A builder of composite lay-up machines needs a fibre placement robot: a six-axis arm that travels on a floor track and lays carbon tows on large moulds. Its customers make aircraft panels and spars in clean, heated halls. The resin on the tows is sticky and ages when warm, so the bobbins must be kept cool. Each tow must start and stop on its own while the machine runs.

Between lay-up jobs the same arm carries trimming and inspection heads. The builder wants its own arm design, so that it can alter and repair every axis. It will build 12 machines a year. This is a premium product: accuracy and uptime count for more than price, but the small series must carry its own tooling.

The builder has a machining, welding and assembly shop. It buys from foundries, forges, gear cutters, sheet-metal and plastics firms, electronics assemblers and drive suppliers.

| Need | Target or limit |
|---|---|
| Fibre | eight tows, each 6.35 mm wide, laid edge to edge |
| Bobbins | 76.2 mm cores, up to 150 mm across when full |
| Laying speed | at least 0.8 m/s |
| Shortest tow | at most 120 mm |
| Pressure on the mould | 250 to 500 N, following ±4 mm |
| Tow position | within 1.5 mm |
| Other heads | 205 kg, centred 300 mm before an ISO 9409-1-160 flange |
| Reach, first axis to wrist centre | at least 2.5 m |
| Track | at least 8 m of travel, at 1 m/s |
| Floor strip | 15 × 2.3 m |
| Height, arm parked | at most 5 m |
| Mass | at most 8 t |
| Tow storage | at most 18 °C |
| Duty when laying | two shifts a day |
| Supply | 400 V three-phase, air at 6 bar |

The designer's answer:

**What the brief loads**

Two cases size the arm. Laying runs all day with a head of about 45 kg. Handling 205 kg is rarer but heavier: about the wrist's tilt axis it makes 205 × 9.81 × (0.2 + 0.3) = 1.0 kN m. I size laying by the torque that the gears bear as a lifetime mean, and handling by what they bear at rest, start and stop.

**Decisions**

1. **The bobbins travel with the arm.** On the head, a cooled cabinet would swing with the wrist. Beside the track, the tow tubes would have to absorb 8 m of travel, and their friction with it. So the creel rides behind the arm on the same track. It has its own plate, coupled by a pinned link. One long plate on eight roller blocks would fight every error in the guideways.

2. **Rack and pinion drive.** A 10 m screw of 63 mm reaches its whipping speed before 150 rpm, yet a 40 mm lead needs 1,500 rpm for 1 m/s. A module 4 rack has no such limit. The bed is six welded sections, each as long as one 175-tooth rack (2,199 mm). Its 150 × 250 × 12 beams stand on feet 1,100 apart. With 20 kN midway between a section's own feet a beam sags about 0.05 mm, shear included. The bolted joints between sections also lie midway between feet; they are softer, and must be tested.

3. **Rollers above, below and beside the guideway.** An arm stretched sideways tries to lift the far edge of its carriage. Each block therefore has a fixed upper roller, and eccentric lower and side rollers that are set to the guideway. Hollow sections welded under the arm's 30 mm plate stiffen it.

4. **Arm lengths.** The second axis lies 320 ahead of the first, the lower arm is 1,280, and the forearm is 1,142.5 with a 200 offset. At the lower arm's 85° limit this reaches 320 + 1,275 + 1,160 = 2,755 mm. The links are hollow ductile iron castings: stiff, and cast from simple patterns; whether 12 machines a year carry these awaits the foundries' quotes. Welded links would need many curved plates and stress relief.

5. **Springs help the shoulder.** Three nested coil springs pull on an ear of the lower arm. At 85° they give 45 kN on a 150 mm lever, or 6.7 kN m. A gas spring would be smaller, but it loses pressure unnoticed.

6. **Reducers by place.** Axes 1, 2, 3 and 6 have bought cycloidal reducers, for shock load and low play. Axis 1's is hollow, for the harness. Axis 4 needs an open middle for cables and a motor beside it, so three spur stages (84:1) turn the forearm. Axis 5 uses a right-angle gearbox and two spur stages inside one cheek of the wrist, 146:1 in all.

   Axis 4's last stage carries 1,263 / 0.1275 = 9.9 kN. With a 60 mm face its bare contact stress is 2.5 × 190 × √(9,900 / (60 × 42.5) × 7/6), about 1,000 MPa. It is case hardened, which allows about 1,500; the 2.6 kN m peak brings 1,450, so load factors and tooth roots must still be worked out.

7. **One motor design, two frames.** The track's and arm's motors are 190 and 120 mm square, each with two stack lengths, built round bought frameless kits. Brakes, resolvers and seats repeat within a frame.

| Axis | Needed | Mean / peak available |
|---|---|---|
| Track | 3.3 t at 2 m/s²: 6.6 kN | 6.6 / 18 kN |
| 1 | acceleration only | 4.8 / 12.3 kN m |
| 2 | 4.5 laying, 8.7 handling (estimates) | 7.0 / 17.5 kN m |
| 3 | 2.4 laying, 5.1 handling (estimates) | 4.9 / 12.3 kN m |
| 4 | 1.0 kN m plus the wrist's own weight | 1.26 / 2.6 kN m |
| 5 | 1.0 kN m plus the wrist's own weight | 1.3 / 2.6 kN m |
| 6 | acceleration only; the mean rating would hold 205 kg 0.32 m off the axis | 0.65 / 1.6 kN m |

8. **Two banks of four tows.** In one row, each tow's cutter, feed wheel and clamp would have to fit in 6.35 mm. Two banks, each tilted 8°, interleave at the roller and give every mechanism 12.7 mm. Twenty-four flat air cylinders work them. From the blade a tow runs 53 mm to the roller and a quarter turn round it: 53 + 47 = 100 mm, the shortest piece.

9. **Air sets the pressure.** A guided 50 mm cylinder gives 1,180 N at 6 bar and floats ±5 mm. A second regulated outlet feeds its rod side, to carry the head's weight when it points down.

10. **Low tension through long tubes.** Eight driven cylinders in the creel run a tenth faster than the tows. On each cylinder every tow lies on a loose band of its own, which grips only when the head pulls. When a tow is cut, a brake stops its bobbin while a dancer takes up the slack: 2 × 92 × sin 16° is about 51 mm.

11. **Cables twist over long free lengths.** Axis 1 turns 170° each way over about 1.0 m between clamps. Axis 4 turns 300° over about 1.26 m, or 240° a metre. The cable is rated for 360° a metre. The energy chain lies beside the bed, so the carriage stays low. The tow sleeve hangs from spring winders on a boom.

**Making**

- Arm links, base and balancer can: sand-cast iron with draft, cores and 3 mm of stock on machined faces. Gear covers are cast aluminium.
- Bed and arm carriage: welded first; their seats are milled afterwards, so distortion is cut away.
- Guideways and racks: C45 bar, with induction-hardened running edges and teeth.
- Gears and pinion shafts: turned, hobbed and hardened, with ground seats. The most loaded stages are 16MnCr5, case hardened.
- Track pinion: its 0.05 mm shrink fit carries the torque both ways, backed by a key.
- Creel: sawn slotted profile with sheet panels, which needs no tooling.
- Head: milled and laser-cut aluminium. The bearing seats in each side plate are bored in one set-up.
- Cable hood: laser-sintered nylon.
- Bought: reducers, bearings, motor kits, brakes, air cylinders, valves, cooling unit, energy chain and wired enclosure.

**Assembly and service**

1. Level and anchor the bed; fit guideways and racks.
2. Put on the roller blocks, then the plates. Set the eccentrics, couple the carriages and fit drive and chain.
3. Build the creel on its plate. Its rear panel unscrews to reach spindles and limiter motor.
4. Build the motors on the bench, and the arm upward from its base. Two M12 rods draw the balancer's springs in for fitting.
5. Clamp the harness untwisted with axes 1 and 4 at 0°. Prove the stop circuit before the first powered move, then zero each axis with pins in its gauge seats.
6. Fit the head, hang the sleeve, thread the tows and prove the stop circuit again, now with the lamp. Before release, turn axes 4 and 6 slowly each way, alone and together, with axis 5 straight and then bent each way, to find how far the slack of sleeve and conduits lets them go. Set the controller's limits for the laying head short of that.

**Check against the brief**

| Target | Verdict |
|---|---|
| Eight tows, bobbins | met: 50.8 mm band; full bobbins clear each other by 10 mm; each tow starts and stops by its own feed pinch, clamp and cutter |
| Laying speed | to be tested; feed rollers reach 1.0 m/s, but heating and tack are unproved |
| Shortest tow | met: about 100 mm |
| Pressure and float | range available, ±5 mm; steadiness to be tested |
| Tow position | not shown: the wrist's play alone can take 0.7 of the 1.5 mm; the reducers' play and the arm's bending must be added up before the test |
| 205 kg | by estimate the drives hold it in every pose, but missed as continuous duty: axes 2 and 3 pass their mean ratings in the worst poses. The arm is released for such heads only with a controller that logs the torques and limits the hours at full stretch, so that the gears' lifetime mean, laying included, stays within 7.0 kN m on axis 2 and 4.9 on axis 3. Whether the buyer can work within such hours is still to be asked. The bearing in axis 6's reducer takes about 0.7 kN m of tilt, still to be confirmed with its supplier |
| Reach | met: 2.75 m |
| Track | met: 9.08 m, 1.2 m/s |
| Floor strip | met: 13.2 × 1.9 m, 2.0 m wide over the boom or an open door |
| Height | met: 4.1 m |
| Mass | met by estimate: 6.5 to 7 t |
| Storage at 18 °C | to be tested; the unit is set to 15 °C, and the limiter motor heats the cabinet; first its heat, the brakes' and what enters by walls and sleeve in the warmest hall must be summed against the unit's 600 W |
| Two shifts | holding torques lie under the mean ratings, on axis 2 at most 4.5 + 0.5 × 2.44 = 5.7 of 7.0 kN m with 500 N on the mould; life to be tested |
| Supply | the track's and arm's motors and the air cylinders suit it; the controller, in a cabinet of its own, is still to be designed and isn't in the model; it must also give 230 V and 24 V |

**Weak spots still open**

- Spur gears leave 2.2 minutes of play on axis 5, which is 0.6 mm at the roller, 950 mm away. Axis 4 adds up to 0.4 mm at right angles to that, so together they make 0.7 mm.
- Axis 4's second stage, at 50 HRC, has little in hand: at the mean torque 475 × √(3,100 / (20 × 34) × 5/4) is 1,130 MPa of about 1,150 allowed, without load factors. It must be case hardened or widened before release.
- Axis 1's stop pin bends in a full-speed overrun and is then replaced. It is figured for 3 kJ, but 205 kg at full reach alone brings 205 × (3.26 × 1.75)² / 2 = 3.3 kJ: such heads need a stronger pin or a safely monitored lower speed.
- The side plates stand only 12 mm behind the roller's front, which limits hollow moulds; the buyer must name the tightest hollow.
- The sleeve and conduits run outside the arm. How far their slack lets axes 4 and 6 turn is still to be tried; with the laying head on, the controller must stop both axes short of that.

design.py (build123d, millimetres) builds the pieces and their assembly, and ends with product, the parts list, where each made piece names the folder of its shop programs. Its other words: bodies: what moves as one, the first standing still; joins: how the copies of a body hold; joints: a tree, each at 0 in the pose drawn; stops: copies that meet at the end of a range; loops: pins that close a linkage; couples: gears, screws, belts and cables; springs: their two ends; cables: drawn only; order: each copy with the way it comes from, and how far; show: about six seconds of the product at work; stands: false if it is held, hung or bolted down; mounted: what a wall, door or bench holds; bends: pressed aside as the other moves; yearly: how many are made in a year; spec: the ratings, loads, sizes and flows of such a product; drives: what moves each axis; tools: tool points with their payload; tolerances: datums, sizes and fits that matter, by piece. Part 1 of 7:

FILE: design.py
"""Fibre placement robot: a six-axis arm with an eight-tow head, and its creel, on a floor track."""

import math
from collections import defaultdict
from contextlib import contextmanager
from functools import cache, wraps
from types import SimpleNamespace as Sizes

from build123d import *


# ---------------------------------------------------------------- Axes and pose
DECK_Z = 500                # top of the carriage plates
SPACER_H = 40
SHOULDER = (320, 780)       # axis 2, forward of axis 1 and above the base's underside
LOWER_ARM = 1280
ELBOW_OFFSET = 200
FOREARM = 1142.5
WRIST = 200
POSE = {1: -52, 2: 64, 3: -19, 4: 48, 5: -58, 6: -32}
LIMITS = {1: (-170, 170), 2: (-65, 85), 3: (-180, 70), 4: (-300, 300), 5: (-120, 120), 6: (-360, 360)}
GEAR_MEANS = {1: 4900, 2: 7000, 3: 4900, 4: 1300, 5: 1300, 6: 650}      # N m that the gearing bears as the mean of its life
GEAR_PEAKS = {1: 12250, 2: 17500, 3: 12250, 4: 2600, 5: 2600, 6: 1625}      # N m that the gearing bears at rest, start and stop
SPEEDS = {1: 100, 2: 90, 3: 90, 4: 170, 5: 120, 6: 190}

AT_BASE = Pos(0, 0, DECK_Z + SPACER_H) * Rot(0, 0, 90)
AT_FRAME = AT_BASE * Rot(0, 0, POSE[1])
AT_SHOULDER = AT_FRAME * Pos(SHOULDER[0], 0, SHOULDER[1]) * Rot(0, POSE[2], 0)
AT_ELBOW = AT_SHOULDER * Pos(0, 0, LOWER_ARM) * Rot(0, POSE[3], 0)
AT_FOREARM = AT_ELBOW * Pos(0, 0, ELBOW_OFFSET) * Rot(POSE[4], 0, 0)
AT_FORK = AT_FOREARM * Pos(FOREARM, 0, 0)
AT_TILT = AT_FORK * Rot(0, POSE[5], 0)
AT_FLANGE = AT_TILT * Pos(WRIST, 0, 0) * Rot(POSE[6], 0, 0)

# ---------------------------------------------------------------- Standards, materials, finishes
PITCH = {2: 0.4, 3: 0.5, 4: 0.7, 5: 0.8, 6: 1, 8: 1.25, 10: 1.5, 12: 1.75, 16: 2, 20: 2.5, 24: 3}      # ISO 261 coarse
CLEAR = {3: 3.4, 4: 4.5, 5: 5.5, 6: 6.6, 8: 9, 10: 11, 12: 13.5, 16: 17.5, 20: 22, 24: 25}              # ISO 273
HEAD = {3: 5.5, 4: 7, 5: 8.5, 6: 10, 8: 13, 10: 16, 12: 18, 16: 24, 20: 30}                             # ISO 4762
HEX_KEY = {3: 2.5, 4: 3, 5: 4, 6: 5, 8: 6, 10: 8, 12: 10, 16: 14, 20: 17}
KEYS = {5: (5, 3), 8: (7, 4), 12: (8, 5), 16: (10, 6)}                                                  # DIN 6885: height, depth in the shaft
DRAFT = 1.5
STOCK = 3                   # on the machined faces of castings
SLIP = 0.04                 # comes off a pilot or spigot
PRESS = 0.02                # goes on a large journal (m5), or comes off the bore of a small hub
JOURNAL = 0.006             # goes on a bearing's journal of up to 30 (k5)
SHRINK = 0.05               # goes on the seat of a hub that carries torque
THINNING = 0.02             # comes off each tooth of the arm's gears, which are paired: 1.5 minutes of play on axis 4 and 2.2 on axis 5
GAUGE_PIN = 6
COVER_DOWEL = Sizes(d=6, play=0.03, slot=8, position=0.03)      # tight in the housing, and a slip fit in its cover

IRON, CAST_ALU = "ductile iron", "aluminium A356"
S235, C45, CRMO, CASE_STEEL = "mild steel S235", "steel C45", "alloy steel 42CrMo4", "case-hardening steel 16MnCr5"
STAINLESS = "stainless steel 304"
ALU, PROFILE_ALU, SHEET_ALU, ACETAL = "aluminium 6061-T6", "aluminium 6063-T6", "aluminium 5052-H32", "acetal (POM)"
WHITE, BLACK, STEEL, ANODISED = "#ecebe4 paint", "blackened steel", "steel", "aluminium"
CUT = Mode.SUBTRACT

# ---------------------------------------------------------------- Sketches and features
# A side is (normal, coordinate), such as ("+Z", 25). Spots on it are (x, y) for Z, (x, z) for Y and (y, z) for X.
PIECES, FEATURES, BUILDING = {}, defaultdict(list), []
FLOOR = ("+Z", 0)
CENTRE = [(0, 0)]


def point(side, u, v):
    return Vector({"X": (side[1], u, v), "Y": (u, side[1], v), "Z": (u, v, side[1])}[side[0][-1]])


def normal(name):
    return point((name, -1 if name[0] == "-" else 1), 0, 0)


def polar(radius, angle, about=(0, 0)):
    return about[0] + radius * math.cos(math.radians(angle)), about[1] + radius * math.sin(math.radians(angle))


def bolt_circle(diameter, count, start=0, about=(0, 0)):
    return [polar(diameter / 2, start + 360 * k / count, about) for k in range(count)]


def grid(us, vs):
    return [(u, v) for u in us for v in vs]


def both(size):
    return -size, size


def oblong(u0, u1, v0, v1, radius=0):
    return [(u0, v0, radius), (u1, v0, radius), (u1, v1, radius), (u0, v1, radius)]


def square(width, radius=0, about=(0, 0)):
    return oblong(about[0] - width / 2, about[0] + width / 2, about[1] - width / 2, about[1] + width / 2, radius)


def mirrored(half):
    """An outline that is symmetric about its u axis, from its upper half."""
    return half + [(c[0], -c[1], *c[2:]) for c in reversed(half) if c[1]]


def fourfold(quarter):
    return [(u * c - v * s, u * s + v * c, *r) for c, s in ((1, 0), (0, 1), (-1, 0), (0, -1)) for u, v, *r in quarter]


def grown(corners, by):
    """The outline moved outward all round."""
    spots, out = [Vector(*c[:2]) for c in corners], []
    hand = math.copysign(1, sum(a.cross(b).Z for a, b in zip(spots, spots[1:] + spots[:1])))
    for k, corner in enumerate(corners):
        a, b = (spots[k] - spots[k - 1]).normalized(), (spots[(k + 1) % len(spots)] - spots[k]).normalized()
        moved = spots[k] + Vector(a.Y + b.Y, -a.X - b.X) * (hand * by / (1 + a.dot(b)))
        radius = max(corner[2] + by * math.copysign(1, hand * a.cross(b).Z), 3) if any(corner[2:]) else 0
        out.append((moved.X, moved.Y, radius))
    return out


def facing(edges, side):
    face = Face(Wire(edges))
    return face if face.normal_at().dot(normal(side[0])) > 0 else -face


def sketch(corners, side=FLOOR):
    """A closed outline through corners (u, v) or (u, v, radius)."""
    spots, bends, edges = [point(side, *c[:2]) for c in corners], [], []
    for k, (spot, corner) in enumerate(zip(spots, corners)):
        if any(corner[2:]):
            a, b = (spots[k - 1] - spot).normalized(), (spots[(k + 1) % len(spots)] - spot).normalized()
            radius, half = corner[2], math.acos(a.dot(b)) / 2
            reach = radius / math.tan(half)
            bends.append((spot + a * reach, spot + (a + b).normalized() * (radius / math.sin(half) - radius), spot + b * reach))
        else:
            bends.append((spot,))
    for bend, following in zip(bends, bends[1:] + bends[:1]):
        if len(bend) > 1:
            edges.append(Edge.make_three_point_arc(*bend))
        if (following[0] - bend[-1]).length > 1e-5:
            edges.append(Edge.make_line(bend[-1], following[0]))
    return facing(edges, side)


def circles(diameter, side=FLOOR, spots=CENTRE):
    return [Face(Wire.make_circle(diameter / 2, Plane(point(side, *spot), z_dir=normal(side[0])))) for spot in spots]


def hexagon(flats, side=FLOOR):
    return sketch(bolt_circle(flats / math.cos(math.pi / 6), 6), side)


def stepped(start, outside, inside=(), edge=0.5):
    """A turned profile (radius, height): each step is (diameter, up to), and outer corners and mouths get a lead-in chamfer."""
    def stair(steps):
        return [(d / 2, z) for (d, top), foot in zip(steps, [start] + [s[1] for s in steps]) for z in (foot, top)]
    spots = [Vector(*p) for p in stair(outside) + stair(inside or [(0, outside[-1][1])])[::-1]]
    profile = []
    for k, spot in enumerate(spots):
        a, b = spots[k - 1] - spot, spots[(k + 1) % len(spots)] - spot
        size = min(edge, 0.4 * a.length, 0.4 * b.length) if spot.X and b.cross(a).Z > 0 and not 2 * len(outside) < k < len(spots) - 1 else 0
        profile += [spot + a.normalized() * size, spot + b.normalized() * size] if size >= 0.1 else [spot]
    return [(round(p.X, 4), round(p.Y, 4)) for p in profile]


def note(kind, **sizes):
    """Keeps a feature's sizes with the piece that is being built, for its programs and its list of threads."""
    if BUILDING:
        FEATURES[BUILDING[-1]].append(Sizes(kind=kind, **sizes))


def revolved(profile, axis="Z", at=(0, 0), mode=Mode.ADD):
    """Revolves a profile of (radius, height) or (radius, height, fillet) about a line along that axis."""
    note("turned", profile=profile, axis=axis)
    plane = Plane(point((axis, 0), *at), z_dir=normal(axis))
    return revolve(plane * sketch(profile, ("-Y", 0)), Axis(plane.origin, plane.z_dir), mode=mode)


def drafted(corners, side, height, edge=0, mode=Mode.ADD):
    """A cast pad or pocket: extruded from that side with draft, its far edge rounded."""
    far = sketch(grown(corners, -height * math.tan(math.radians(DRAFT))), (side[0], side[1] + (-height if side[0][0] == "-" else height)))
    solid = Solid.make_loft([sketch(corners, side).outer_wire(), far.outer_wire()], ruled=True)
    if edge:
        solid = solid.fillet(edge, solid.faces().sort_by(Axis((0, 0, 0), normal(side[0])))[-1].edges())
    if mode != Mode.PRIVATE:
        add(solid, mode=mode)
    return solid


def seats(side, spots=CENTRE, turn=0):
    """Places on a side, with z along its normal and x along its u."""
    return [Plane(point(side, *spot), x_dir=point((side[0], 0), 1, 0), z_dir=normal(side[0])).location * Rot(0, 0, turn) for spot in spots]


def sink(side, spots, profile):
    tool = Solid.revolve(sketch([(0, 0), *profile, (0, profile[-1][1])], ("-Y", 0)), 360, Axis.Z)
    add([tool.moved(place) for place in seats(side, spots)], mode=CUT)


def drilled(side, spots, diameter, depth, through=True, reamed=False):
    sink(side, spots, [(diameter / 2, 0), (diameter / 2, -depth)])
    note("reamed" if reamed else "drilled", side=side, spots=spots, d=diameter, depth=depth, through=through)


def counterbored(side, spots, size, depth, sunk):
    wide = HEAD[size] + (2 if size > 6 else 1)
    sink(side, spots, [(wide / 2, 0), (wide / 2, -sunk), (CLEAR[size] / 2, -sunk), (CLEAR[size] / 2, -depth)])
    note("drilled", side=side, spots=spots, d=CLEAR[size], depth=depth, through=True)
    note("counterbore", side=side, spots=spots, d=wide, depth=sunk, through=False)


def tapped(side, spots, size, depth, through=False, pitch=None):
    """Threads are plain, at the major diameter; a blind one is drilled two pitches deeper."""
    pitch = pitch or PITCH[size]
    core = round(size - pitch + 0.001, 1)
    sink(side, spots, [(size / 2, 0), (size / 2, -depth)] + [(core / 2, -depth), (core / 2, -depth - 2 * pitch)] * (not through))
    note("tapped", side=side, spots=spots, d=size, core=core, pitch=pitch, depth=depth, through=through)


def threaded(side, size, length, spots=CENTRE, pitch=None):
    """Marks a male thread that runs inward from its tip on that side."""
    note("thread", side=side, spots=spots, d=size, pitch=pitch or PITCH[size], depth=length)


def bored(side, spots, diameter, depth, through=False, lead=0.5):
    """A seat or pilot bore, with a lead-in."""
    sink(side, spots, [(diameter / 2 + lead, 0)] * bool(lead) + [(diameter / 2, -lead), (diameter / 2, -depth)])
    note("bored", side=side, spots=spots, d=diameter, depth=depth, through=through, lead=lead)


def faced(side, corners, stock=STOCK + 1):
    """Takes what stands above that side off, inside the outline."""
    extrude(sketch(corners, side), stock, mode=CUT)
    note("faced", side=side, corners=corners, stock=stock)


def rounded(diameter, about=(0, 0)):
    return square(diameter, diameter / 2, about)


def keyseat(diameter, width, z0, z1):
    faced(("+X", diameter / 2 - KEYS[width][1]), oblong(*both(width / 2), z0, z1, width / 2), KEYS[width][1] + 1)


def keyway(bore, width, z0, z1):
    reach = bore / 2 + KEYS[width][0] - KEYS[width][1] + 0.3
    extrude(sketch(oblong(0, reach, *both(width / 2)), ("+Z", z0)), z1 - z0, mode=CUT)
    note("keyway", w=width, reach=reach, z0=z0, z1=z1)


def gauge_seat(side, at, depth=10, through=False):
    """Each axis has two, one on either link. Gauge pins in them line up at its zero, where the resolver's turns are counted from"""
    drilled(side, [at], GAUGE_PIN, depth, through=through, reamed=True)


def spur_teeth(module, count, z0, z1, backlash=THINNING):
    """Cuts 20 degree involute teeth into a blank; a tooth stands on +x."""
    pitch_r = module * count / 2
    base_r, root_r, tip_r = pitch_r * math.cos(math.radians(20)), pitch_r - 1.25 * module, pitch_r + 1.05 * module

    def flank(radius, tooth, hand):
        lean = math.acos(min(base_r / radius, 1))
        half = (math.pi * module / 2 - backlash) / (2 * pitch_r) + math.tan(math.radians(20)) - math.radians(20) - math.tan(lean) + lean
        return Vector(*polar(radius, 360 * tooth / count + hand * math.degrees(half)), z0)

    def arcs(spots):
        return [Edge.make_three_point_arc(*spots[n:n + 3]) for n in range(0, len(spots) - 1, 2)]

    foot_r, edges = max(base_r, root_r), []
    heights = (1, 0.6, 0.3, 0.1, 0) if count < 40 else (1, 0.4, 0)
    for k in range(count):
        left, right = ([flank(foot_r + share * (tip_r - foot_r), k + (hand < 0), hand) for share in heights] for hand in (1, -1))
        a, b = flank(root_r, k, 1), flank(root_r, k + 1, -1)
        across, rise = (b - a) / 5, min(0.9, 0.25 * module / (foot_r - root_r + 1e-9))
        roots = [] if foot_r == root_r else [a + (left[-1] - a) * rise, a + across, b - across, b + (right[-1] - b) * rise] if module > 3 else [a, b]
        floor = [left[-1], *roots, right[-1]]
        edges += [*arcs(left), *map(Edge.make_line, floor, floor[1:]), *arcs(right[::-1]), Edge.make_line(right[0], flank(tip_r, k + 1, 1))]
    extrude(Face(Wire.make_circle(tip_r + 5, Plane.XY.offset(z0)), [Wire(edges)]), z1 - z0, dir=(0, 0, 1), mode=CUT, clean=False)
    note("teeth", module=module, count=count, z0=z0, z1=z1, backlash=backlash)


def tip_diameter(gear):
    return gear[0] * (gear[1] + 2)


def centre_distance(pinion, wheel):
    return pinion[0] * (pinion[1] + wheel[1]) / 2


def piece(**words):
    """Lists a piece under the name of its function."""
    def listed(make):
        name = make.__name__[5:].replace("_", " ").capitalize()
        PIECES[name] = words if "bought" in words else {"folder": make.__name__[5:], **words}

        @cache
        @wraps(make)
        def build():
            BUILDING.append(name)
            shape = make()
            BUILDING.pop()
            return shape
        return build
    return listed


def made(material, finish, **more):
    return piece(material=material, finish=finish, **more)


def bought(what, grams, finish=STEEL, material="steel", **more):
    return piece(bought=what, grams=grams, finish=finish, material=material, **more)


def threads_of(name):
    return [{"male": f.kind == "thread", "d": f.d, "pitch": f.pitch, "from": point(f.side, *spot), "to": point(f.side, *spot) - normal(f.side[0]) * f.depth}
            for f in FEATURES[name] if f.kind in ("tapped", "thread") for spot in f.spots]


# ---------------------------------------------------------------- Standard parts
BALL_BEARINGS = {"6205": (25, 33.6, 52, 15), "6203": (17, 24.4, 40, 12), "6001": (12, 17.1, 28, 8), "688": (8, 10.6, 16, 5)}      # bore, inner ring, outside, width


@cache
def make_ring(bore, outside, width):
    with BuildPart() as part:
        revolved(stepped(0, [(outside, width)], [(bore, width)], edge=0))
    return part.part


def grommet(bore, hole, wall):
    with BuildPart() as part:
        revolved(stepped(-wall, [(hole, 0), (hole + 10, 3)], [(bore, 3)], edge=0))
    return part.part


def make_bearing_ring(number, inner):
    bore, middle, outside, width = BALL_BEARINGS[number]
    return make_ring(bore, middle, width) if inner else make_ring(middle + 0.1, outside, width)


@cache
def make_o_ring(bore, cord):
    with BuildPart() as part:
        Torus((bore + cord) / 2, cord / 2)
    return part.part


@cache
def make_cap_screw(size, length):
    with BuildPart() as part:
        revolved(stepped(-length, [(size, 0), (HEAD[size], size)], edge=0))
        extrude(hexagon(HEX_KEY[size], ("-Z", size)), 0.55 * size, mode=CUT)
    return part.part


@cache
def make_set_screw(size, length):
    with BuildPart() as part:
        extrude(circles(size, ("-Z", 0)), length)
        extrude(hexagon(size / 2, ("-Z", 0)), 0.5 * size, mode=CUT)
    return part.part


@cache
def make_hex_bolt(size, length):
    with BuildPart() as part:
        extrude(hexagon(1.5 * size), 0.625 * size)
        extrude(circles(size, ("-Z", 0)), length)
    return part.part


@cache
def make_nut(size):
    flats, height = {8: (13, 6.8), 24: (36, 21.5)}[size]
    with BuildPart() as part:
        extrude(hexagon(flats), height)
        Hole(size / 2)
    return part.part


@piece(bought="ISO2338 6x20")
def make_cover_dowel():
    with BuildPart() as part:
        revolved(stepped(0, [(COVER_DOWEL.d, 20)], edge=0.6))
    return part.part


@bought("earth ring lug M6 with toothed washer", 4, "zinc steel", "copper")
def make_earth_lug():
    with BuildPart() as part:
        extrude(sketch(oblong(-7, 22, *both(7), 6)), 2)
        drilled(("+Z", 2), CENTRE, CLEAR[6], 2)
    return part.part


@piece(bought="ISO2338 10x24")
def make_dowel():
    with BuildPart() as part:
        revolved(stepped(0, [(10, 24)], edge=1))
    return part.part


@cache
def make_key(width, length):
    """Lies along z, with its underside on x = 0."""
    with BuildPart() as part:
        extrude(sketch(oblong(*both(width / 2), 0, length, width / 2), ("+X", 0)), KEYS[width][0])
    return part.part


# ---------------------------------------------------------------- Servo motors, in two sizes and two lengths
# The mounting face is z = 0, and the shaft points down.
# plug: how far its axis stands off the case, its length, its diameter. draw: size and length of the screw that holds the input gear, and the web under its head.
LARGE = Sizes(name="Large", stack="Large", side=190, pcd=215, screw=12, pilot=130, bore=170, plate=18, case=140, shield=16, cap=66, tie=(86, 45), tie_screw=6,
              notch=64, bearing="6205", web=36, seal=40, end=24, key=(8, 32), seat=32, rotor=106, brake=(120, 36), hub=20, socket=130, gland=25, plug=(24, 75, 40), draw=(8, 25, 10), rated=30, peak=90)
SMALL = Sizes(name="Small", stack="Small", side=120, pcd=126, screw=8, pilot=80, bore=100, plate=15, case=128, shield=12, cap=50, tie=(53, 24), tie_screw=5,
              notch=36.5, bearing="6203", web=27, seal=30, end=16, key=(5, 16), seat=22, rotor=60, brake=(80, 26), hub=15, socket=97, gland=16, plug=(9, 30, 17), draw=(5, 16, 6), rated=10, peak=30)
HEAVY = Sizes(**{**vars(LARGE), "stack": "Heavy", "case": 170, "rated": 40, "peak": 120})      # the large one with a longer stack
LONG = Sizes(**{**vars(SMALL), "stack": "Long", "case": 186, "rated": 16, "peak": 48})      # the small one with a longer stack
MOTOR_CORNER, SPIGOT_H, SHAFT_END, KEY_FROM = 30, 4, 50, -48
SEAL_W, CORD = 7, 3
RESOLVER = Sizes(outside=37, rotor=22, bore=10, width=16)
LEAD_GROOVE = 4
CLIP = Sizes(w=12, t=2, outside=16, tab=16, screw=5)      # the small end shield has a thread for a cable clip on two flanks
CLIP_SIDES, WRIST_CABLE = [("+X", SMALL.side / 2), ("-Y", -SMALL.side / 2)], 10
LARGE_CABLE, ARM_CABLE = 18, 32      # a large motor's has cores of 6 mm2; that of the whole arm has 12 of 6 mm2 and 12 of 1.5
# Each is wound to give its torque up to its axis' top speed: track 2750 rpm, axes 1 to 6 3330, 4050, 3750, 2380, 2910 and 3200.
LARGE_KIT = "frameless AC servo motor kit 400 V, 30 N m at 23 A from 0 to 3800 rpm; 6 kW mean, 12 kW in a move"
HEAVY_KIT = "frameless AC servo motor kit 400 V, 40 N m at 32 A from 0 to 4100 rpm; 7 kW mean, 17 kW in a move"
SMALL_KIT = "frameless AC servo motor kit 400 V, 10 N m at 7 A from 0 to 3300 rpm; 2.4 kW mean, 3.5 kW in a move"
LONG_KIT = "frameless AC servo motor kit 400 V, 16 N m at 8 A from 0 to 2400 rpm; 3.6 kW mean, 4 kW in a move"
for size in (LARGE, SMALL, HEAVY, LONG):
    size.shield_z = size.plate + size.case
    size.cap_z = size.shield_z + size.shield
    size.resolver_z = size.cap_z + size.brake[1] + 2
    size.length = size.cap_z + size.cap
    size.stator = (size.plate + 6, size.shield_z - 10)
    size.bolts = bolt_circle(size.pcd, 4, 45)
    size.ties = fourfold([size.tie])
    size.tie_z = size.shield_z + 48
    size.brake_bolts = bolt_circle(size.brake[0] - 14, 3, 60)
    size.lead_hole = (size.bore / 2 - 9, 0)


def motor_flange(m):
    _, _, outside, width = BALL_BEARINGS[m.bearing]
    top = m.plate + SPIGOT_H
    with BuildPart() as part:
        extrude(sketch(square(m.side, MOTOR_CORNER)), m.plate)
        extrude(circles(m.pilot - SLIP, ("-Z", 0)), SPIGOT_H)
        extrude(circles(m.bore - SLIP, ("+Z", m.plate)), SPIGOT_H)
        revolved(oblong(m.pilot / 2 + 5, m.pilot / 2 + 9, 0, 0.8 * CORD), mode=CUT)      # O-ring groove
        bored(("+Z", top), CENTRE, outside, width)
        bored(("+Z", top - width), CENTRE, m.web, top - width + SPIGOT_H, through=True, lead=0)
        bored(("-Z", -SPIGOT_H), CENTRE, m.seal, SEAL_W)
        drilled(("+Z", m.plate), m.bolts, CLEAR[m.screw], m.plate)
        counterbored(("-Z", 0), m.ties, m.tie_screw, m.plate, m.plate - 8)
    return part.part


def case_outline(m):
    """A square whose corners are notched for the mounting screws."""
    return fourfold([(m.side / 2, m.notch, 4), (m.notch, m.notch, 9), (m.notch, m.side / 2, 4)])


def motor_case(m):
    with BuildPart() as part:
        extrude(sketch(case_outline(m)), m.case)
        bored(("+Z", m.case), CENTRE, m.bore, m.case, through=True)
        for end in (("-Z", 0), ("+Z", m.case)):
            tapped(end, m.ties, m.tie_screw, 15)
        tapped(("+X", m.side / 2), [(0, m.socket - m.plate)], m.gland, (m.side - m.bore) / 2 + 2, through=True, pitch=1.5)
    return part.part


def motor_shield(m, clips=()):
    _, _, outside, width = BALL_BEARINGS[m.bearing]
    with BuildPart() as part:
        extrude(sketch(case_outline(m)), m.shield)
        extrude(circles(m.bore - SLIP, ("-Z", 0)), SPIGOT_H)
        bored(("-Z", -SPIGOT_H), CENTRE, outside, width)
        bored(("-Z", width - SPIGOT_H), CENTRE, m.web, m.shield + SPIGOT_H - width, through=True, lead=0)
        drilled(("-Z", 0), m.ties, CLEAR[m.tie_screw], m.shield)
        drilled(("+Z", m.shield), [m.lead_hole], 12, m.shield + SPIGOT_H)
        tapped(("+Z", m.shield), m.brake_bolts, 5, m.shield + SPIGOT_H, through=True)
        for side in clips:
            tapped(side, [(-CLIP.tab, m.shield / 2)], CLIP.screw, 12)
    return part.part


def motor_cap(m):
    room = m.resolver_z - m.cap_z + 6
    with BuildPart() as part:
        extrude(sketch(case_outline(m)), m.cap)
        bored(("-Z", 0), CENTRE, m.bore, room)
        bored(("-Z", room), CENTRE, RESOLVER.outside, RESOLVER.width - 6)
        bored(("-Z", room + RESOLVER.width - 6), CENTRE, 30, 2, lead=0)
        counterbored(("+Z", m.cap), m.ties, m.tie_screw, m.cap, m.length - m.tie_z)
    return part.part


def motor_shaft(m):
    journal, _, _, width = BALL_BEARINGS[m.bearing]
    with BuildPart() as part:
        revolved(stepped(-SHAFT_END, [(m.end, -6), (journal + JOURNAL, m.plate + SPIGOT_H), (m.seat + SHRINK, m.shield_z - SPIGOT_H),
                                      (journal + JOURNAL, m.shield_z - SPIGOT_H + width + 1), (m.hub + SHRINK, m.resolver_z), (RESOLVER.bore + PRESS, m.resolver_z + RESOLVER.width)]))
        keyseat(m.end, m.key[0], KEY_FROM, KEY_FROM + m.key[1])
        tapped(("-Z", -SHAFT_END), CENTRE, m.draw[0], 2.5 * m.draw[0])
    return part.part


def motor_stator(m):
    z0, z1 = m.stator
    with BuildPart() as part:
        revolved(stepped(z0, [(m.bore - 8, z0 + 10), (m.bore - SLIP, z1 - 10), (m.bore - 8, z1)], [(m.rotor + 8, z0 + 10), (m.rotor + 1.6, z1 - 10), (m.rotor + 8, z1)], edge=0))
        extrude(sketch(oblong(m.bore / 2 - LEAD_GROOVE + 0.1, m.bore / 2, -5, 5)), z1, mode=CUT)
    return part.part


def motor_rotor(m):
    with BuildPart() as part:
        revolved(stepped(m.stator[0] + 9, [(m.rotor, m.stator[1] - 9)], [(m.seat, m.stator[1] - 9)], edge=0))
    return part.part


def brake_magnet(m):
    outside, height = m.brake
    with BuildPart() as part:
        revolved(stepped(0, [(outside, height)], [(m.hub + 14, 4), (outside - 28, 10), (m.hub + 14, height)], edge=0))
        counterbored(("+Z", height), m.brake_bolts, 5, height, height - 21)
        extrude(circles(14, spots=[m.lead_hole]), height, mode=CUT)
    return part.part


def brake_disc(m):
    with BuildPart() as part:
        revolved(stepped(1, [(m.hub + 12, 4.2), (m.brake[0] - 30, 9.8), (m.hub + 12, 20)], [(m.hub, 20)], edge=0))
    return part.part


@made(ALU, WHITE)
def make_large_motor_flange():
    return motor_flange(LARGE)


@made(PROFILE_ALU, WHITE)
def make_large_motor_case():
    return motor_case(LARGE)


@made(ALU, WHITE)
def make_large_motor_shield():
    return motor_shield(LARGE)


@made(ALU, WHITE)
def make_large_motor_cap():
    return motor_cap(LARGE)


@made(CRMO, STEEL)
def make_large_motor_shaft():
    return motor_shaft(LARGE)


@bought(LARGE_KIT, 10400, "copper")
def make_large_stator():
    return motor_stator(LARGE)


@bought(LARGE_KIT, 5200)
def make_large_rotor():
    return motor_rotor(LARGE)


@bought("spring-applied brake 24 V 25 W 60 N m", 2300, BLACK)
def make_large_brake():
    return brake_magnet(LARGE)


@bought("spring-applied brake 24 V 25 W 60 N m", 300)
def make_large_brake_disc():
    return brake_disc(LARGE)


@made(ALU, WHITE)
def make_small_motor_flange():
    return motor_flange(SMALL)


@made(PROFILE_ALU, WHITE)
def make_small_motor_case():
    return motor_case(SMALL)


@made(ALU, WHITE)
def make_small_motor_shield():
    return motor_shield(SMALL, CLIP_SIDES)


@made(ALU, WHITE)
def make_small_motor_cap():
    return motor_cap(SMALL)


@made(CRMO, STEEL)
def make_small_motor_shaft():
    return motor_shaft(SMALL)


@bought(SMALL_KIT, 3000, "copper")
def make_small_stator():
    return motor_stator(SMALL)


@bought(SMALL_KIT, 1500)
def make_small_rotor():
    return motor_rotor(SMALL)


@made(PROFILE_ALU, WHITE)
def make_heavy_motor_case():
    return motor_case(HEAVY)


@made(CRMO, STEEL)
def make_heavy_motor_shaft():
    return motor_shaft(HEAVY)


@bought(HEAVY_KIT, 13000, "copper")
def make_heavy_stator():
    return motor_stator(HEAVY)


@bought(HEAVY_KIT, 6600)
def make_heavy_rotor():
    return motor_rotor(HEAVY)


@made(PROFILE_ALU, WHITE)
def make_long_motor_case():
    return motor_case(LONG)


@made(CRMO, STEEL)
def make_long_motor_shaft():
    return motor_shaft(LONG)


@bought(LONG_KIT, 4600, "copper")
def make_long_stator():
    return motor_stator(LONG)


@bought(LONG_KIT, 2400)
def make_long_rotor():
    return motor_rotor(LONG)


@bought("spring-applied brake 24 V 16 W 18 N m", 750, BLACK)
def make_small_brake():
    return brake_magnet(SMALL)


@bought("spring-applied brake 24 V 16 W 18 N m", 90)
def make_small_brake_disc():
    return brake_disc(SMALL)


@bought("resolver size 15, 7 V", 60, "copper")
def make_resolver_stator():
    return make_ring(RESOLVER.rotor + 0.8, RESOLVER.outside - SLIP, RESOLVER.width)


@bought("resolver size 15, 7 V", 30)
def make_resolver_rotor():
    return make_ring(RESOLVER.bore, RESOLVER.rotor, RESOLVER.width)


def angle_socket(m):
    out, length, d = m.plug
    with BuildPart() as part:
        revolved(stepped(-10, [(m.gland, 0), (d + 3, out + d / 2 + 0.5)], edge=0))
        revolved(stepped(0, [(d - 1, length / 2), (d, length)], edge=0), "X", (0, out))
        threaded(("-Z", -10), m.gland, 10, pitch=1.5)
    return part.part


@bought("keyed angle socket with plug M40, power, brake and resolver, 630 V 70 A", 520, "zinc steel")
def make_large_motor_socket():
    return angle_socket(LARGE)


@bought("keyed angle socket with plug M17, power, brake and resolver, 630 V 20 A", 80, "zinc steel")
def make_small_motor_socket():
    return angle_socket(SMALL)


# Axis 6's socket lies so low that the wired motor slides into its housing; the plug's locking sleeve reaches out through the wrist axle.
STRAIGHT_PLUG = Sizes(rim=2.5, thread=12, barrel=55, length=72)


@bought("keyed flush socket M17, power, brake and resolver, 630 V 20 A", 14, "zinc steel")
def make_straight_socket():
    with BuildPart() as part:
        revolved(stepped(-10, [(SMALL.gland, 0), (22, STRAIGHT_PLUG.rim)], edge=0))
        threaded(("-Z", -10), SMALL.gland, 10, pitch=1.5)
        tapped(("+Z", STRAIGHT_PLUG.rim), CENTRE, STRAIGHT_PLUG.thread, 10, pitch=1)
    return part.part


@bought("keyed straight plug M17 with long locking sleeve, 630 V 20 A", 70, "zinc steel")
def make_straight_plug():
    with BuildPart() as part:
        revolved(stepped(-8, [(STRAIGHT_PLUG.thread, 0), (SMALL.plug[2], STRAIGHT_PLUG.barrel), (22, STRAIGHT_PLUG.length)], edge=0))
        threaded(("-Z", -8), STRAIGHT_PLUG.thread, 8, pitch=1)
    return part.part


@bought("rubber-lined cable clip DIN 3016 for a cable of 10, band 12, hole M5", 8, "zinc steel")
def make_cable_clip():
    """Its screw stands on the origin, and the cable runs along y, in line with the motor's plug."""
    eye = (CLIP.tab, SMALL.plug[0])
    with BuildPart() as part:
        extrude(sketch(oblong(-CLIP.w / 2, CLIP.tab, *both(CLIP.w / 2))), CLIP.t)
        revolved(oblong(WRIST_CABLE / 2, CLIP.outside / 2, *both(CLIP.w / 2)), "Y", eye)
        drilled(("+Z", CLIP.t), CENTRE, CLEAR[CLIP.screw], CLIP.t)
    return part.part


def motor_seat(m, side, at, depth, thread_depth=None, lead=1, through=False):
    """The pilot bore and the four threads that take a motor."""
    bored(side, [at], m.pilot, depth, through=depth > 2 * SPIGOT_H, lead=lead)
    tapped(side, bolt_circle(m.pcd, 4, 45, at), m.screw, thread_depth or 1.5 * m.screw + 5, through=through)


def input_gear(m, steps):
    """A reducer's input gear, keyed on the motor's shaft and drawn against its end by a screw; its teeth aren't drawn."""
    start, (screw, _, web) = steps[0], m.draw
    sunk = [(HEAD[screw] + 3, -SHAFT_END - web)] * (start < -SHAFT_END - web)
    with BuildPart() as part:
        revolved(stepped(start, steps[1:], sunk + [(CLEAR[screw], -SHAFT_END), (m.end - PRESS, steps[-1][1])]))
        keyway(m.end, m.key[0], -SHAFT_END, steps[-1][1])
    return part.part


# ---------------------------------------------------------------- Track
RACK_MODULE, RACK_TEETH, TRACK_PINION = 4, 175, (4, 25)
RACK_PITCH = math.pi * RACK_MODULE
SECTION = RACK_TEETH * RACK_PITCH            # a bed section is as long as one rack
SECTIONS, FIRST_SECTION_Y = 6, -3460
SECTION_YS = [FIRST_SECTION_Y + k * SECTION for k in range(SECTIONS)]
FOOT_PITCH = 1100
TIE_YS = [y + dy for y in SECTION_YS for dy in both(FOOT_PITCH / 2)]
BEAM = Sizes(w=150, h=250, wall=12, r=18, length=2198, x=585, z=65, skim=2)
SEAT_Z = BEAM.z + BEAM.h - BEAM.skim
TIE = Sizes(w=150, h=100, wall=8, r=12, length=2 * BEAM.x - BEAM.w, top=190)
GUIDEWAY = Sizes(w=100, h=30, length=2199, edge=690, screw_x=620, screws=[275 * (k - 3.5) for k in range(8)])
RACK = Sizes(w=60, h=30, length=2199, line=509, screw_x=545, screws=[440 * k for k in range(-2, 3)])
BEAM_LAND = (RACK.line - RACK_MODULE + RACK.w - BEAM.x, GUIDEWAY.edge - GUIDEWAY.w - BEAM.x)
FOOT = Sizes(plate=25, inner=560, outer=830, width=200, screw_x=740, gusset_y=72, gusset=(150, 145))
SPLICE_HOLES = grid(both(60), both(50))
# The 3.3 t of both carriages bring 2.4 kJ at full speed: a buffer takes that with 45 kN. The post's front and back stand over the walls of its tie.
POST = Sizes(w=100, depth=TIE.w, wall=12, r=18, h=270, x=300, buffer_z=210, buffer=(125, 190))      # end stops
SWITCH_HOLES = grid(both(22), [240])
TROUGH = Sizes(x=-960, z=BEAM.z - FOOT.plate, w=200, h=60, t=2, hem=12, length=1096, holes=grid(both(60), both(515)), ties=range(1, 7))      # on the far side
BEARER = Sizes(inner=780, outer=1070, w=150, t=10)
CHAIN = Sizes(w=190, h=60, straight=5000, end=60, tow_y=-620, screws=grid(both(85), [0]), fixed_y=42)
TOW_ARM = Sizes(w=100, h=50, wall=6, r=9, inner=610)
DECK = Sizes(t=30, half=750, seat=1)
# A welded frame of hollow sections lies under the arm's plate: one across under each pair of feet, one along each side
UNDERFRAME = Sizes(h=120, wall=12, r=18, cross=200, side=100, x=600, inset=10)
ARM_DECK, CREEL_DECK = (-850, 600), (-2320, -1400)
ROLLER = Sizes(d=62, w=29, collar=1, stud=24, length=45)
ECCENTRIC = Sizes(d=52, w=24, collar=1, sleeve=(24, 18), stud=20, length=41, wall=25, nut=(30, 10))      # drawn in the middle of its 1 mm each way
BLOCK = Sizes(t=60, length=170, leg=72, foot=258, knee=SEAT_Z + GUIDEWAY.h + 0.5, top=DECK_Z - DECK.t + DECK.seat, x=GUIDEWAY.edge + ROLLER.d / 2, roller_y=36, side_y=120,
              screws=(25, 85, 145), notch=(84, 32, 54), clamp_holes=grid((55, 115), [450]))
GUIDE_TOP, UNDER_DECK = SEAT_Z + GUIDEWAY.h, DECK_Z - DECK.t
TOP_ROLLER, LOWER_ROLLER = (BLOCK.roller_y, GUIDE_TOP + ROLLER.d / 2), (BLOCK.roller_y, SEAT_Z - ECCENTRIC.d / 2)
SIDE_ROLLER_IN = (ROLLER.d - ECCENTRIC.d) / 2
WIPER_T, WIPER_HOLES = 10, grid([0], (330, 420))
STRIKER = Sizes(w=120, t=100, h=120, y=CREEL_DECK[0] + 310, screws=both(35))      # at the other end the buffer meets the underframe
LINK = Sizes(ys=(CREEL_DECK[1] - 70, ARM_DECK[0] + 70), x=480, t=20, w=80, pin=24, seat=25, head=(32, 6))
DRIVE_AT = (-RACK.line + TRACK_PINION[0] * TRACK_PINION[1] / 2, -640)
DRIVE_PLATE = Sizes(w=270, t=20, z=DECK_Z - DECK.seat, screws=grid(both(110), both(110)), nose=130, bolts=bolt_circle(220, 4))
TRACK_RATIO, TRACK_MOTOR_Z, PINION_Z, PINION_W = 12, 620, 310, 40
OUTPUT = Sizes(d=55, z0=280, z1=362, collar=65, key=(16, 70), key_z=286)      # the gearbox's shaft, 55 k6 x 82, with a key to DIN 6885
PINION_HUB = Sizes(d=86, z0=OUTPUT.z0 - 1, washer=(68, 10))
BASE_FEET = grid(both(240), both(262))
JUNCTION = Sizes(w=240, length=200, h=90, y=-520, holes=grid(both(135), both(40)))
CABLE_SLOT, CHAIN_SLOT = oblong(-130, 130, -830, -750, 20), oblong(-530, -380, -490, -345, 20)
CREEL_FLOOR = Sizes(xs=(-450, 250), ys=(-2410, -990))      # the plate runs on under the cabinet's four posts
CREEL_BOLTS = grid((210, -420), (-2310, -1700, -1090))
TRAVEL, TRACK_SPEED = (-1640, 7435), 1200      # a plate's end trips the limit sensor 20 further on, and 25 before the buffer
TIE_EARTH, DECK_EARTH = (220, 0), (220, -790)


def box_section(w, h, wall, radius, side):
    return sketch(oblong(*both(w / 2), *both(h / 2), radius), side) - sketch(oblong(*both(w / 2 - wall), *both(h / 2 - wall), radius - wall), side)


@made(S235, WHITE)
def make_beam():
    """The land between its two seats is the shoulder that guideway and rack are set against."""
    top = ("+Z", BEAM.h / 2 - BEAM.skim)
    with BuildPart() as part:
        extrude(box_section(BEAM.w, BEAM.h, BEAM.wall, BEAM.r, ("+Y", 0)), BEAM.length / 2, both=True)
        for seat in ((-BEAM.w / 2, BEAM_LAND[0]), (BEAM_LAND[1], BEAM.w / 2)):
            faced(top, oblong(*seat, *both(BEAM.length / 2)))
        tapped(top, grid([GUIDEWAY.screw_x - BEAM.x], GUIDEWAY.screws) + grid([RACK.screw_x - BEAM.x], RACK.screws), 10, BEAM.wall - BEAM.skim, through=True)
        tapped(("-X", -BEAM.w / 2), [(math.copysign(SECTION / 2, y) - y, z) for y, z in SPLICE_HOLES], 12, BEAM.wall, through=True)
    return part.part


@made(S235, WHITE)
def make_cross_tie():
    with BuildPart() as part:
        extrude(box_section(TIE.w, TIE.h, TIE.wall, TIE.r, ("+X", 0)), TIE.length / 2, both=True)
        tapped(("+Z", TIE.h / 2), JUNCTION.holes + [TIE_EARTH], 6, TIE.wall, through=True)
    return part.part


@made(S235, WHITE)
def make_foot_plate():
    with BuildPart() as part:
        extrude(sketch(mirrored([(FOOT.inner - FOOT.screw_x, FOOT.width / 2, 5), (FOOT.outer - FOOT.screw_x, FOOT.width / 2, 20)])), FOOT.plate)
        tapped(("+Z", FOOT.plate), CENTRE, 24, FOOT.plate, through=True)
    return part.part


@made(S235, WHITE)
def make_foot_gusset():
    reach, height = FOOT.gusset
    with BuildPart() as part:
        extrude(sketch([(0, 0), (reach, 0), (reach, 18), (18, height), (0, height)]), FOOT.plate)
    return part.part


@bought("levelling foot M24x130 with anchor pad 100", 1500, BLACK)
def make_levelling_foot():
    with BuildPart() as part:
        revolved(stepped(0, [(100, 16), (24, 130)], edge=0))
        extrude(hexagon(17, ("+Z", 130)), 15)
        threaded(("+Z", 130), 24, 110)
    return part.part


@made(S235, WHITE)
def make_splice_plate():
    with BuildPart() as part:
        extrude(sketch(oblong(*both(100), *both(80), 10)), 12)
        drilled(("+Z", 12), SPLICE_HOLES, CLEAR[12], 12)
    return part.part


@made(C45, "#55544c steel")
def make_guideway():
    with BuildPart() as part:
        Box(GUIDEWAY.w, GUIDEWAY.length, GUIDEWAY.h)
        counterbored(("+Z", GUIDEWAY.h / 2), grid([GUIDEWAY.screw_x - GUIDEWAY.edge + GUIDEWAY.w / 2], GUIDEWAY.screws), 10, GUIDEWAY.h, 11)
    return part.part


@made(C45, "#55544c steel")
def make_rack():
    """The pitch line is x = 0; both ends lie in the middle of a gap."""
    slope, half = math.tan(math.radians(20)), RACK_PITCH / 4 + 0.03 * RACK_MODULE
    gap = mirrored([(x, half + x * slope) for x in (-1.25 * RACK_MODULE, RACK_MODULE + 1)])
    with BuildPart() as part:
        extrude(sketch(oblong(RACK_MODULE - RACK.w, RACK_MODULE, *both(RACK.length / 2))), RACK.h)
        counterbored(("+Z", RACK.h), grid([RACK.line - RACK.screw_x], RACK.screws), 10, RACK.h, 11)
        extrude([sketch([(x, y + k * RACK_PITCH - SECTION / 2) for x, y in gap]) for k in range(RACK_TEETH + 1)], RACK.h, mode=CUT)
    return part.part


@made(S235, WHITE)
def make_stop_post():
    with BuildPart() as part:
        extrude(box_section(POST.w, POST.depth, POST.wall, POST.r, FLOOR), POST.h)
        tapped(("+Y", POST.depth / 2), [(0, POST.buffer_z)], 12, POST.wall, through=True)
        for side in (("+X", POST.w / 2), ("-X", -POST.w / 2)):
            tapped(side, SWITCH_HOLES, 5, POST.wall, through=True)
    return part.part


@bought("cellular polyurethane crane buffer 125x190, 3.5 kJ, with stud M12", 1600, "black rubber", "rubber")
def make_track_buffer():
    r, length = POST.buffer[0] / 2, POST.buffer[1]
    with BuildPart() as part:
        revolved([(0, -14), (6, -14), (6, 0), (r, 0), (r, length - 12), (r - 10, length), (0, length)])
        threaded(("-Z", -14), 12, 14)
    return part.part


@bought("inductive limit sensor 24 V, range 15, block 60x40x25", 110, "#d9a400 plastic", "PBT")
def make_limit_sensor():
    with BuildPart() as part:
        extrude(sketch(oblong(*both(30), 230, 272, 3)), 25)
        drilled(("+Z", 25), SWITCH_HOLES, CLEAR[5], 25)
    return part.part


@made("galvanised steel DX51D", "zinc steel")
def make_chain_trough():
    """Both rims are hemmed outward."""
    half, t, top, foot = TROUGH.w / 2, TROUGH.t, TROUGH.h, TROUGH.h - TROUGH.hem
    wall = [(half, 0, 2 * t), (half, top - t, t), (half + 2 * t, top - t, t), (half + 2 * t, foot, 0), (half + 3 * t, foot, 0),
            (half + 3 * t, top, 2 * t), (half - t, top, 2 * t), (half - t, t, t)]
    with BuildPart() as part:
        extrude(sketch(wall + [(-x, z, r) for x, z, r in wall[::-1]], ("+Y", 0)), TROUGH.length / 2, both=True)
        drilled(("+Z", t), TROUGH.holes[::3], 8, t)
    return part.part


@made(S235, WHITE)
def make_trough_bearer():
    """Welded under a foot plate; the origin lies under the middle of the trough."""
    with BuildPart() as part:
        extrude(sketch(oblong(-BEARER.outer - TROUGH.x, -BEARER.inner - TROUGH.x, *both(BEARER.w / 2), 10)), BEARER.t)
        tapped(("+Z", BEARER.t), [(x, y - math.copysign(FOOT_PITCH / 2, y)) for x, y in TROUGH.holes[::3]], 6, BEARER.t, through=True)
        tapped(("+Z", BEARER.t), [(x, CHAIN.fixed_y) for x, _ in CHAIN.screws], 8, BEARER.t, through=True)
    return part.part


@made(S235, WHITE)
def make_tow_arm():
    with BuildPart() as part:
        extrude(box_section(TOW_ARM.w, TOW_ARM.h, TOW_ARM.wall, TOW_ARM.r, ("+X", -BEARER.outer - TROUGH.x)), BEARER.outer - TOW_ARM.inner, dir=(1, 0, 0))
        tapped(("+Z", TOW_ARM.h / 2), CHAIN.screws, 8, TOW_ARM.wall, through=True)
    return part.part


def chain_end():
    with BuildPart() as part:
        extrude(sketch(oblong(*both(CHAIN.w / 2), 0, CHAIN.h), ("+Y", 0)) - sketch(oblong(*both(75), 8, CHAIN.h - 8, 3), ("+Y", 0)), CHAIN.end / 2, both=True)
        drilled(("+Z", CHAIN.h), CHAIN.screws, CLEAR[8], CHAIN.h)
    return part.part


ENERGY_CHAIN = "steel energy chain 150x44 inside, bend radius 250, 5.8 m, self-supporting to 5 m, with end brackets and strain relief"


@bought(ENERGY_CHAIN, 2000, BLACK)
def make_chain_fixed_end():
    return chain_end()


@bought(ENERGY_CHAIN, 2000, BLACK)
def make_chain_moving_end():
    return chain_end()


def block_places(deck):
    """Each roller block lies at a corner of its plate, with its leg at the end."""
    return [Pos(x, y, 0) * Rot(0, 0, turn) for x in both(BLOCK.x) for y, turn in zip(deck, (0, 180))]


def block_screws(deck):
    return grid(both(BLOCK.x), [deck[0] + y for y in BLOCK.screws] + [deck[1] - y for y in BLOCK.screws])


def carriage_plate(outline, deck, link_y):
    extrude(sketch(outline), DECK.t)
    for x in both(BLOCK.x + 20):
        for y in (deck[0] + BLOCK.length / 2 - 15, deck[1] - BLOCK.length / 2 + 15):
            faced(("-Z", DECK.seat), oblong(x - 62, x + 62, y - 115, y + 115, 26), DECK.seat)
    counterbored(("+Z", DECK.t), block_screws(deck), 16, DECK.t, 16.5)
    drilled(("+Z", DECK.t - LINK.head[1]), [(LINK.x, link_y)], LINK.seat, DECK.t - LINK.head[1], reamed=True)
    bored(("+Z", DECK.t), [(LINK.x, link_y)], LINK.head[0] + 2, LINK.head[1], lead=0)


@made(S235, WHITE)
def make_arm_carriage():
    """The seats of its roller blocks, the arm's feet and the drive are milled once the underframe is welded on."""
    seat, feet = ("+Z", DECK.t - DECK.seat), [(-y, x) for x, y in BASE_FEET]
    with BuildPart() as part:
        carriage_plate(oblong(*both(DECK.half), *ARM_DECK, 10), ARM_DECK, LINK.ys[1])
        extrude([sketch(CABLE_SLOT), sketch(CHAIN_SLOT), *circles(DRIVE_PLATE.nose + 20, spots=[DRIVE_AT])], DECK.t, mode=CUT)
        for corners in [rounded(200, foot) for foot in feet] + [square(DRIVE_PLATE.w + 14, 26, DRIVE_AT)]:
            faced(seat, corners, DECK.seat)
        tapped(seat, feet, 24, seat[1], through=True)
        tapped(seat, [(DRIVE_AT[0] + x, DRIVE_AT[1] + y) for x, y in DRIVE_PLATE.screws], 16, seat[1], through=True)
        tapped(("+Z", DECK.t), [DECK_EARTH], 6, 12)
        tapped(("-Z", 0), [(x, JUNCTION.y + y) for x, y in JUNCTION.holes], 6, 14)
    return part.part


@made(S235, WHITE)
def make_carriage_cross_beam():
    u = UNDERFRAME
    with BuildPart() as part:
        extrude(box_section(u.cross, u.h, u.wall, u.r, ("+X", 0)), u.x - u.side / 2, both=True)
        drilled(("+Z", u.h / 2), [(y, 0) for _, y in BASE_FEET[:2]], CLEAR[24], u.wall)      # for the tips of the arm's bolts
        drilled(("-Z", -u.h / 2), CENTRE, 8, u.wall)      # vent
    return part.part


@made(S235, WHITE)
def make_carriage_side_beam():
    u = UNDERFRAME
    with BuildPart() as part:
        extrude(box_section(u.side, u.h, u.wall, u.r, ("+Y", 0)), (ARM_DECK[1] - ARM_DECK[0]) / 2 - u.inset, both=True)
    return part.part


@made(S235, WHITE)
def make_creel_carriage():
    (x0, x1), (y0, y1), (rear, front), half = CREEL_FLOOR.xs, CREEL_FLOOR.ys, CREEL_DECK, DECK.half
    with BuildPart() as part:
        carriage_plate([(-half, rear, 10), (x0, rear, 30), (x0, y0, 10), (x1, y0, 10), (x1, rear, 30), (half, rear, 10),
                        (half, front, 10), (x1, front, 30), (x1, y1, 10), (x0, y1, 10), (x0, front, 30), (-half, front, 10)], CREEL_DECK, LINK.ys[0])
        counterbored(("+Z", DECK.t), [(POST.x + x, STRIKER.y) for x in STRIKER.screws], 16, DECK.t, 16.5)
        tapped(("+Z", DECK.t), CREEL_BOLTS, 8, DECK.t, through=True)
    return part.part


def block_outline(stock=0):
    pad = [(BLOCK.leg + 12, BLOCK.knee), (BLOCK.leg + 18, BLOCK.knee - stock)] * bool(stock)
    return [(0, BLOCK.foot, 12), (BLOCK.leg, BLOCK.foot, 24), (BLOCK.leg, BLOCK.knee, 12), *pad, (BLOCK.length, BLOCK.knee - stock), (BLOCK.length, BLOCK.top + stock), (0, BLOCK.top + stock)]

def roller_block(hand):
    """hand: 1 if +x points away from the guideway. The nuts of the lower and the side roller lie in pockets on that side."""
    e, (notch_y, notch_h, notch_depth), out = ECCENTRIC, BLOCK.notch, "+X" if hand > 0 else "-X"
    with BuildPart() as part:
        extrude(sketch(block_outline(), ("+X", 0)), BLOCK.t / 2, both=True)
        tapped(("+X", BLOCK.t / 2), [TOP_ROLLER], ROLLER.stud, BLOCK.t, through=True, pitch=1.5)
        bored((out, hand * BLOCK.t / 2), [LOWER_ROLLER], 46, BLOCK.t - e.wall, lead=0)
        drilled((out, hand * (e.wall - BLOCK.t / 2)), [LOWER_ROLLER], e.sleeve[0], e.wall, reamed=True)
        faced((out, hand * (BLOCK.t / 2 - notch_depth)), oblong(notch_y, BLOCK.length + 30, BLOCK.knee + e.wall, BLOCK.knee + e.wall + notch_h, 11), notch_depth)
        drilled(("-Z", BLOCK.knee), [(-hand * SIDE_ROLLER_IN, BLOCK.side_y)], e.sleeve[0], e.wall, reamed=True)
        tapped(("+Z", BLOCK.top), grid([0], BLOCK.screws), 16, 32)
        drilled(("+X", BLOCK.t / 2), BLOCK.clamp_holes, 6.5, BLOCK.t)      # hold it on the mill
        tapped(("-Y", 0), WIPER_HOLES, 6, 14)
    return part.part


@made(C45, BLACK)
def make_roller_block():
    return roller_block(1)


@made(C45, BLACK)
def make_mirrored_roller_block():
    return roller_block(-1)


@bought("stud track roller NUKRE 52 with eccentric collar, M20x1.5", 470)
def make_eccentric_roller():
    """Turned by its socket until it bears on the guideway, and then locked by its nut."""
    e = ECCENTRIC
    with BuildPart() as part:      # stud and outer ring are one piece here
        revolved(stepped(-e.length, [(e.stud, -e.sleeve[1]), (e.sleeve[0] - SLIP, 0), (31, e.collar), (e.d, e.collar + e.w)], edge=0))
        extrude(hexagon(10, ("-Z", e.collar + e.w)), 6, mode=CUT)
        extrude(hexagon(10, ("+Z", -e.length)), 6, mode=CUT)
        threaded(("-Z", -e.length), e.stud, 21, pitch=1.5)
    return part.part


@bought("thin nut ISO 8675 M20x1.5", 37, "zinc steel")
def make_stud_nut():
    return panel_nut(ECCENTRIC.stud, *ECCENTRIC.nut)


@bought("stud track roller NUKR 62, M24x1.5", 800)
def make_track_roller():
    # Its outer ring turns on the stud; they are one piece here
    with BuildPart() as part:
        revolved(stepped(-ROLLER.length, [(ROLLER.stud, 0), (38, ROLLER.collar), (ROLLER.d, ROLLER.collar + ROLLER.w)], edge=0))
        extrude(hexagon(14, ("-Z", ROLLER.collar + ROLLER.w)), 8, mode=CUT)
        threaded(("-Z", -ROLLER.length), ROLLER.stud, ROLLER.length, pitch=1.5)
    return part.part


@made(ACETAL, "black plastic")
def make_wiper():
    lip, play = -ROLLER.d / 2, 0.4
    with BuildPart() as part:
        extrude(sketch([(lip - 26, 290, 5), (BLOCK.t / 2, 290, 5), (BLOCK.t / 2, 450, 5), (lip - 50, 450, 20), (lip - 50, GUIDE_TOP + play), (lip + play, GUIDE_TOP + play),
                        (lip + play, SEAT_Z - play), (lip - 26, SEAT_Z - play)]), WIPER_T)
        drilled(("+Z", WIPER_T), WIPER_HOLES, CLEAR[6], WIPER_T)
    return part.part


@made(S235, BLACK)
def make_striker():
    with BuildPart() as part:
        Box(STRIKER.w, STRIKER.t, STRIKER.h)
        tapped(("+Z", STRIKER.h / 2), grid(STRIKER.screws, [0]), 16, 32)
    return part.part


@made(S235, BLACK)
def make_coupling_link():
    half = (LINK.ys[1] - LINK.ys[0]) / 2
    with BuildPart() as part:
        extrude(sketch(oblong(*both(LINK.w / 2), *both(half + LINK.w / 2), LINK.w / 2)), LINK.t)
        drilled(("+Z", LINK.t), grid([0], both(half)), LINK.pin, LINK.t, reamed=True)
    return part.part


@made(CRMO, BLACK)
def make_coupling_pin():
    """Pressed into the plate, with its head sunk under the doors' sweep. The link pulls on its plain shank; the nut only keeps the link on."""
    (head, sunk), shoulder = LINK.head, -LINK.t - 0.1
    with BuildPart() as part:
        revolved(stepped(shoulder - 15, [(20, shoulder - 3), (17.5, shoulder), (LINK.pin - 0.06, 0), (LINK.seat + SHRINK, DECK.t - sunk), (head, DECK.t - 0.5)], edge=1))
        threaded(("-Z", shoulder - 15), 20, 12, pitch=1.5)
    return part.part


@made(S235, WHITE)
def make_drive_plate():
    top = ("+Z", DRIVE_PLATE.t)
    with BuildPart() as part:
        extrude(sketch(square(DRIVE_PLATE.w, 15)), DRIVE_PLATE.t)
        bored(top, CENTRE, DRIVE_PLATE.nose, DRIVE_PLATE.t, through=True, lead=1)
        tapped(top, DRIVE_PLATE.bolts, 12, DRIVE_PLATE.t, through=True)
        drilled(top, DRIVE_PLATE.screws, 18.5, DRIVE_PLATE.t)      # wide, to set the pinion's mesh
    return part.part


PLANETARY, TRACK_MEAN, TRACK_PEAK = "planetary gearbox 12:1, 900 N m, low backlash", 450, 900


@bought(PLANETARY, 19000, BLACK)
def make_track_gearbox():
    foot, top = DRIVE_PLATE.z + DRIVE_PLATE.t, TRACK_MOTOR_Z
    with BuildPart() as part:
        revolved(stepped(365, [(DRIVE_PLATE.nose - SLIP, foot), (250, foot + 15), (160, top - 20)]))
        extrude(sketch(square(LARGE.side, MOTOR_CORNER), ("-Z", top)), 20)
        revolved(stepped(365, [(OUTPUT.collar + 0.1, 480), (110, top - 70), (60, top - 6), (LARGE.pilot, top)], edge=0), mode=CUT)
        drilled(("+Z", foot + 15), DRIVE_PLATE.bolts, CLEAR[12], 15)
        tapped(("+Z", top), LARGE.bolts, LARGE.screw, 20, through=True)
    return part.part


@bought(PLANETARY, 7000)
def make_track_gearbox_shaft():
    with BuildPart() as part:
        revolved(stepped(OUTPUT.z0, [(OUTPUT.d, OUTPUT.z1), (OUTPUT.collar, 480.1), (108, TRACK_MOTOR_Z - 70.1)], [(0, 520), (51, TRACK_MOTOR_Z - 70.1)]))
        keyseat(OUTPUT.d, OUTPUT.key[0], OUTPUT.key_z, OUTPUT.key_z + OUTPUT.key[1])
        tapped(("-Z", OUTPUT.z0), CENTRE, 12, 28)
    return part.part


@bought(PLANETARY, 600)
def make_track_sun_gear():
    return input_gear(LARGE, [-95, (50, -8)])


@made(CASE_STEEL, STEEL)
def make_track_pinion():
    """Its hub goes on warm, over the whole shaft and against the collar. The shrink fit carries the torque both ways, and the key backs it."""
    hub, top = PINION_HUB, PINION_Z + PINION_W
    with BuildPart() as part:
        revolved(stepped(hub.z0, [(hub.d, PINION_Z), (tip_diameter(TRACK_PINION), top), (hub.d, OUTPUT.z1)], [(OUTPUT.d - SHRINK, OUTPUT.z1)], edge=1))
        keyway(OUTPUT.d, OUTPUT.key[0], hub.z0, OUTPUT.z1)
        spur_teeth(*TRACK_PINION, PINION_Z, top, 0.06 * RACK_MODULE)      # the drive plate takes this play out
    return part.part


@made(S235, BLACK)
def make_end_washer():
    diameter, thickness = PINION_HUB.washer
    with BuildPart() as part:
        extrude(circles(diameter), thickness)
        drilled(("+Z", thickness), CENTRE, CLEAR[12], thickness)
    return part.part


@bought("junction box 240x200x90 with terminals and keyed sockets, 400 V 76 A", 3200, "#2c2e31 paint", "aluminium")
def make_junction_box():
    with BuildPart() as part:
        extrude(sketch(oblong(*both(JUNCTION.w / 2), *both(JUNCTION.length / 2), 10)), JUNCTION.h)
        extrude(sketch(oblong(*both(JUNCTION.w / 2 + 28), *both(55), 6)), 6)
        drilled(("+Z", 6), JUNCTION.holes, CLEAR[6], 6)
    return part.part


# ---------------------------------------------------------------- Cycloidal reducers, bought
# The output face is z = 0 and the motor lies above. flange: its diameter, and from where to where it runs.
REDUCERS = {
    1: Sizes(ratio=36.3, output=300, length=128, body=370, flange=(440, 22, 75), bore=110, inner=(215, 16), outer=(408, 12, 12), grip=106),
    2: Sizes(ratio=270, output=270, length=170, body=330, flange=(410, 129, 159), bore=52, inner=(185, 20), outer=(375, 16, 12), grip=130),
    3: Sizes(ratio=250, output=210, length=130, body=250, flange=(296, 24, 54), bore=52, inner=(140, 16), outer=(274, 12, 12), grip=0),
    6: Sizes(ratio=101, output=108, length=54, body=159, flange=(159, 8, 58), bore=30, inner=(70, 10), outer=(134, 8, 8), grip=0)}
for size in REDUCERS.values():
    size.carrier_bolts = [polar(size.inner[0] / 2, post + lean) for post in (0, 120, 240) for lean in ((-21, 0, 21) if size.output > 200 else both(17))]
    size.case_bolts = bolt_circle(size.outer[0], size.outer[2], 180 / size.outer[2])
    size.discs = (round(0.36 * size.length), round(0.66 * size.length))
    size.race = round(0.04 * size.output)
    size.race_zs = (size.discs[0] - 1 - size.race, size.discs[1] + 1)
    size.cranks = bolt_circle(size.inner[0], 3, 60)
PINS, PILOT_DEPTH, CARRIER_RECESS = 40, 4, 16
CENTRE_GEAR_RATIO = 5.5


def carrier_posts(r, side, play=0):
    inner, outer = r.inner[0] / 2 - 0.85 * r.inner[1], r.inner[0] / 2 + 0.95 * r.inner[1]
    return [sketch(grown([polar(inner, a - 32), polar(outer, a - 30), polar(outer, a - 10), polar(outer, a + 10), polar(outer, a + 30), polar(inner, a + 32)], play), side)
            for a in (0, 120, 240)] + circles(round(0.14 * r.output) + 2 * play, side, r.cranks)


def reducer_case(r, threads=False, sunk=0, spigot=0):
    wide, z0, z1 = r.flange
    with BuildPart() as part:
        revolved(oblong(r.output / 2 + 0.1, r.body / 2, min(z0, 22), r.length - 4))
        revolved([(r.output / 2 + 0.1, z0), (wide / 2 - (8 if threads else 0), z0), (wide / 2, z1), (r.output / 2 + 0.1, z1)])
        extrude(circles(r.race, ("+Z", r.discs[0]), bolt_circle(r.output, PINS)), r.discs[1] - r.discs[0])
        for z in r.race_zs:
            revolved(oblong(0, r.output / 2 + r.race, z, z + r.race), mode=CUT)
        if spigot:      # it shares one bore with the motor's
            revolved(stepped(r.length + 0.5, [(r.output + 4, z1), (spigot - PRESS, z1 + 2 * SPIGOT_H)], [(r.bore, z1 + 2 * SPIGOT_H)]))
        if threads:
            tapped(("+Z", z1), r.case_bolts, r.outer[1], 28)
        elif sunk:
            counterbored(("-Z", z0), r.case_bolts, r.outer[1], z1 - z0, sunk)
        else:
            drilled(("+Z", z1), r.case_bolts, CLEAR[r.outer[1]], z1 - z0)
    return part.part
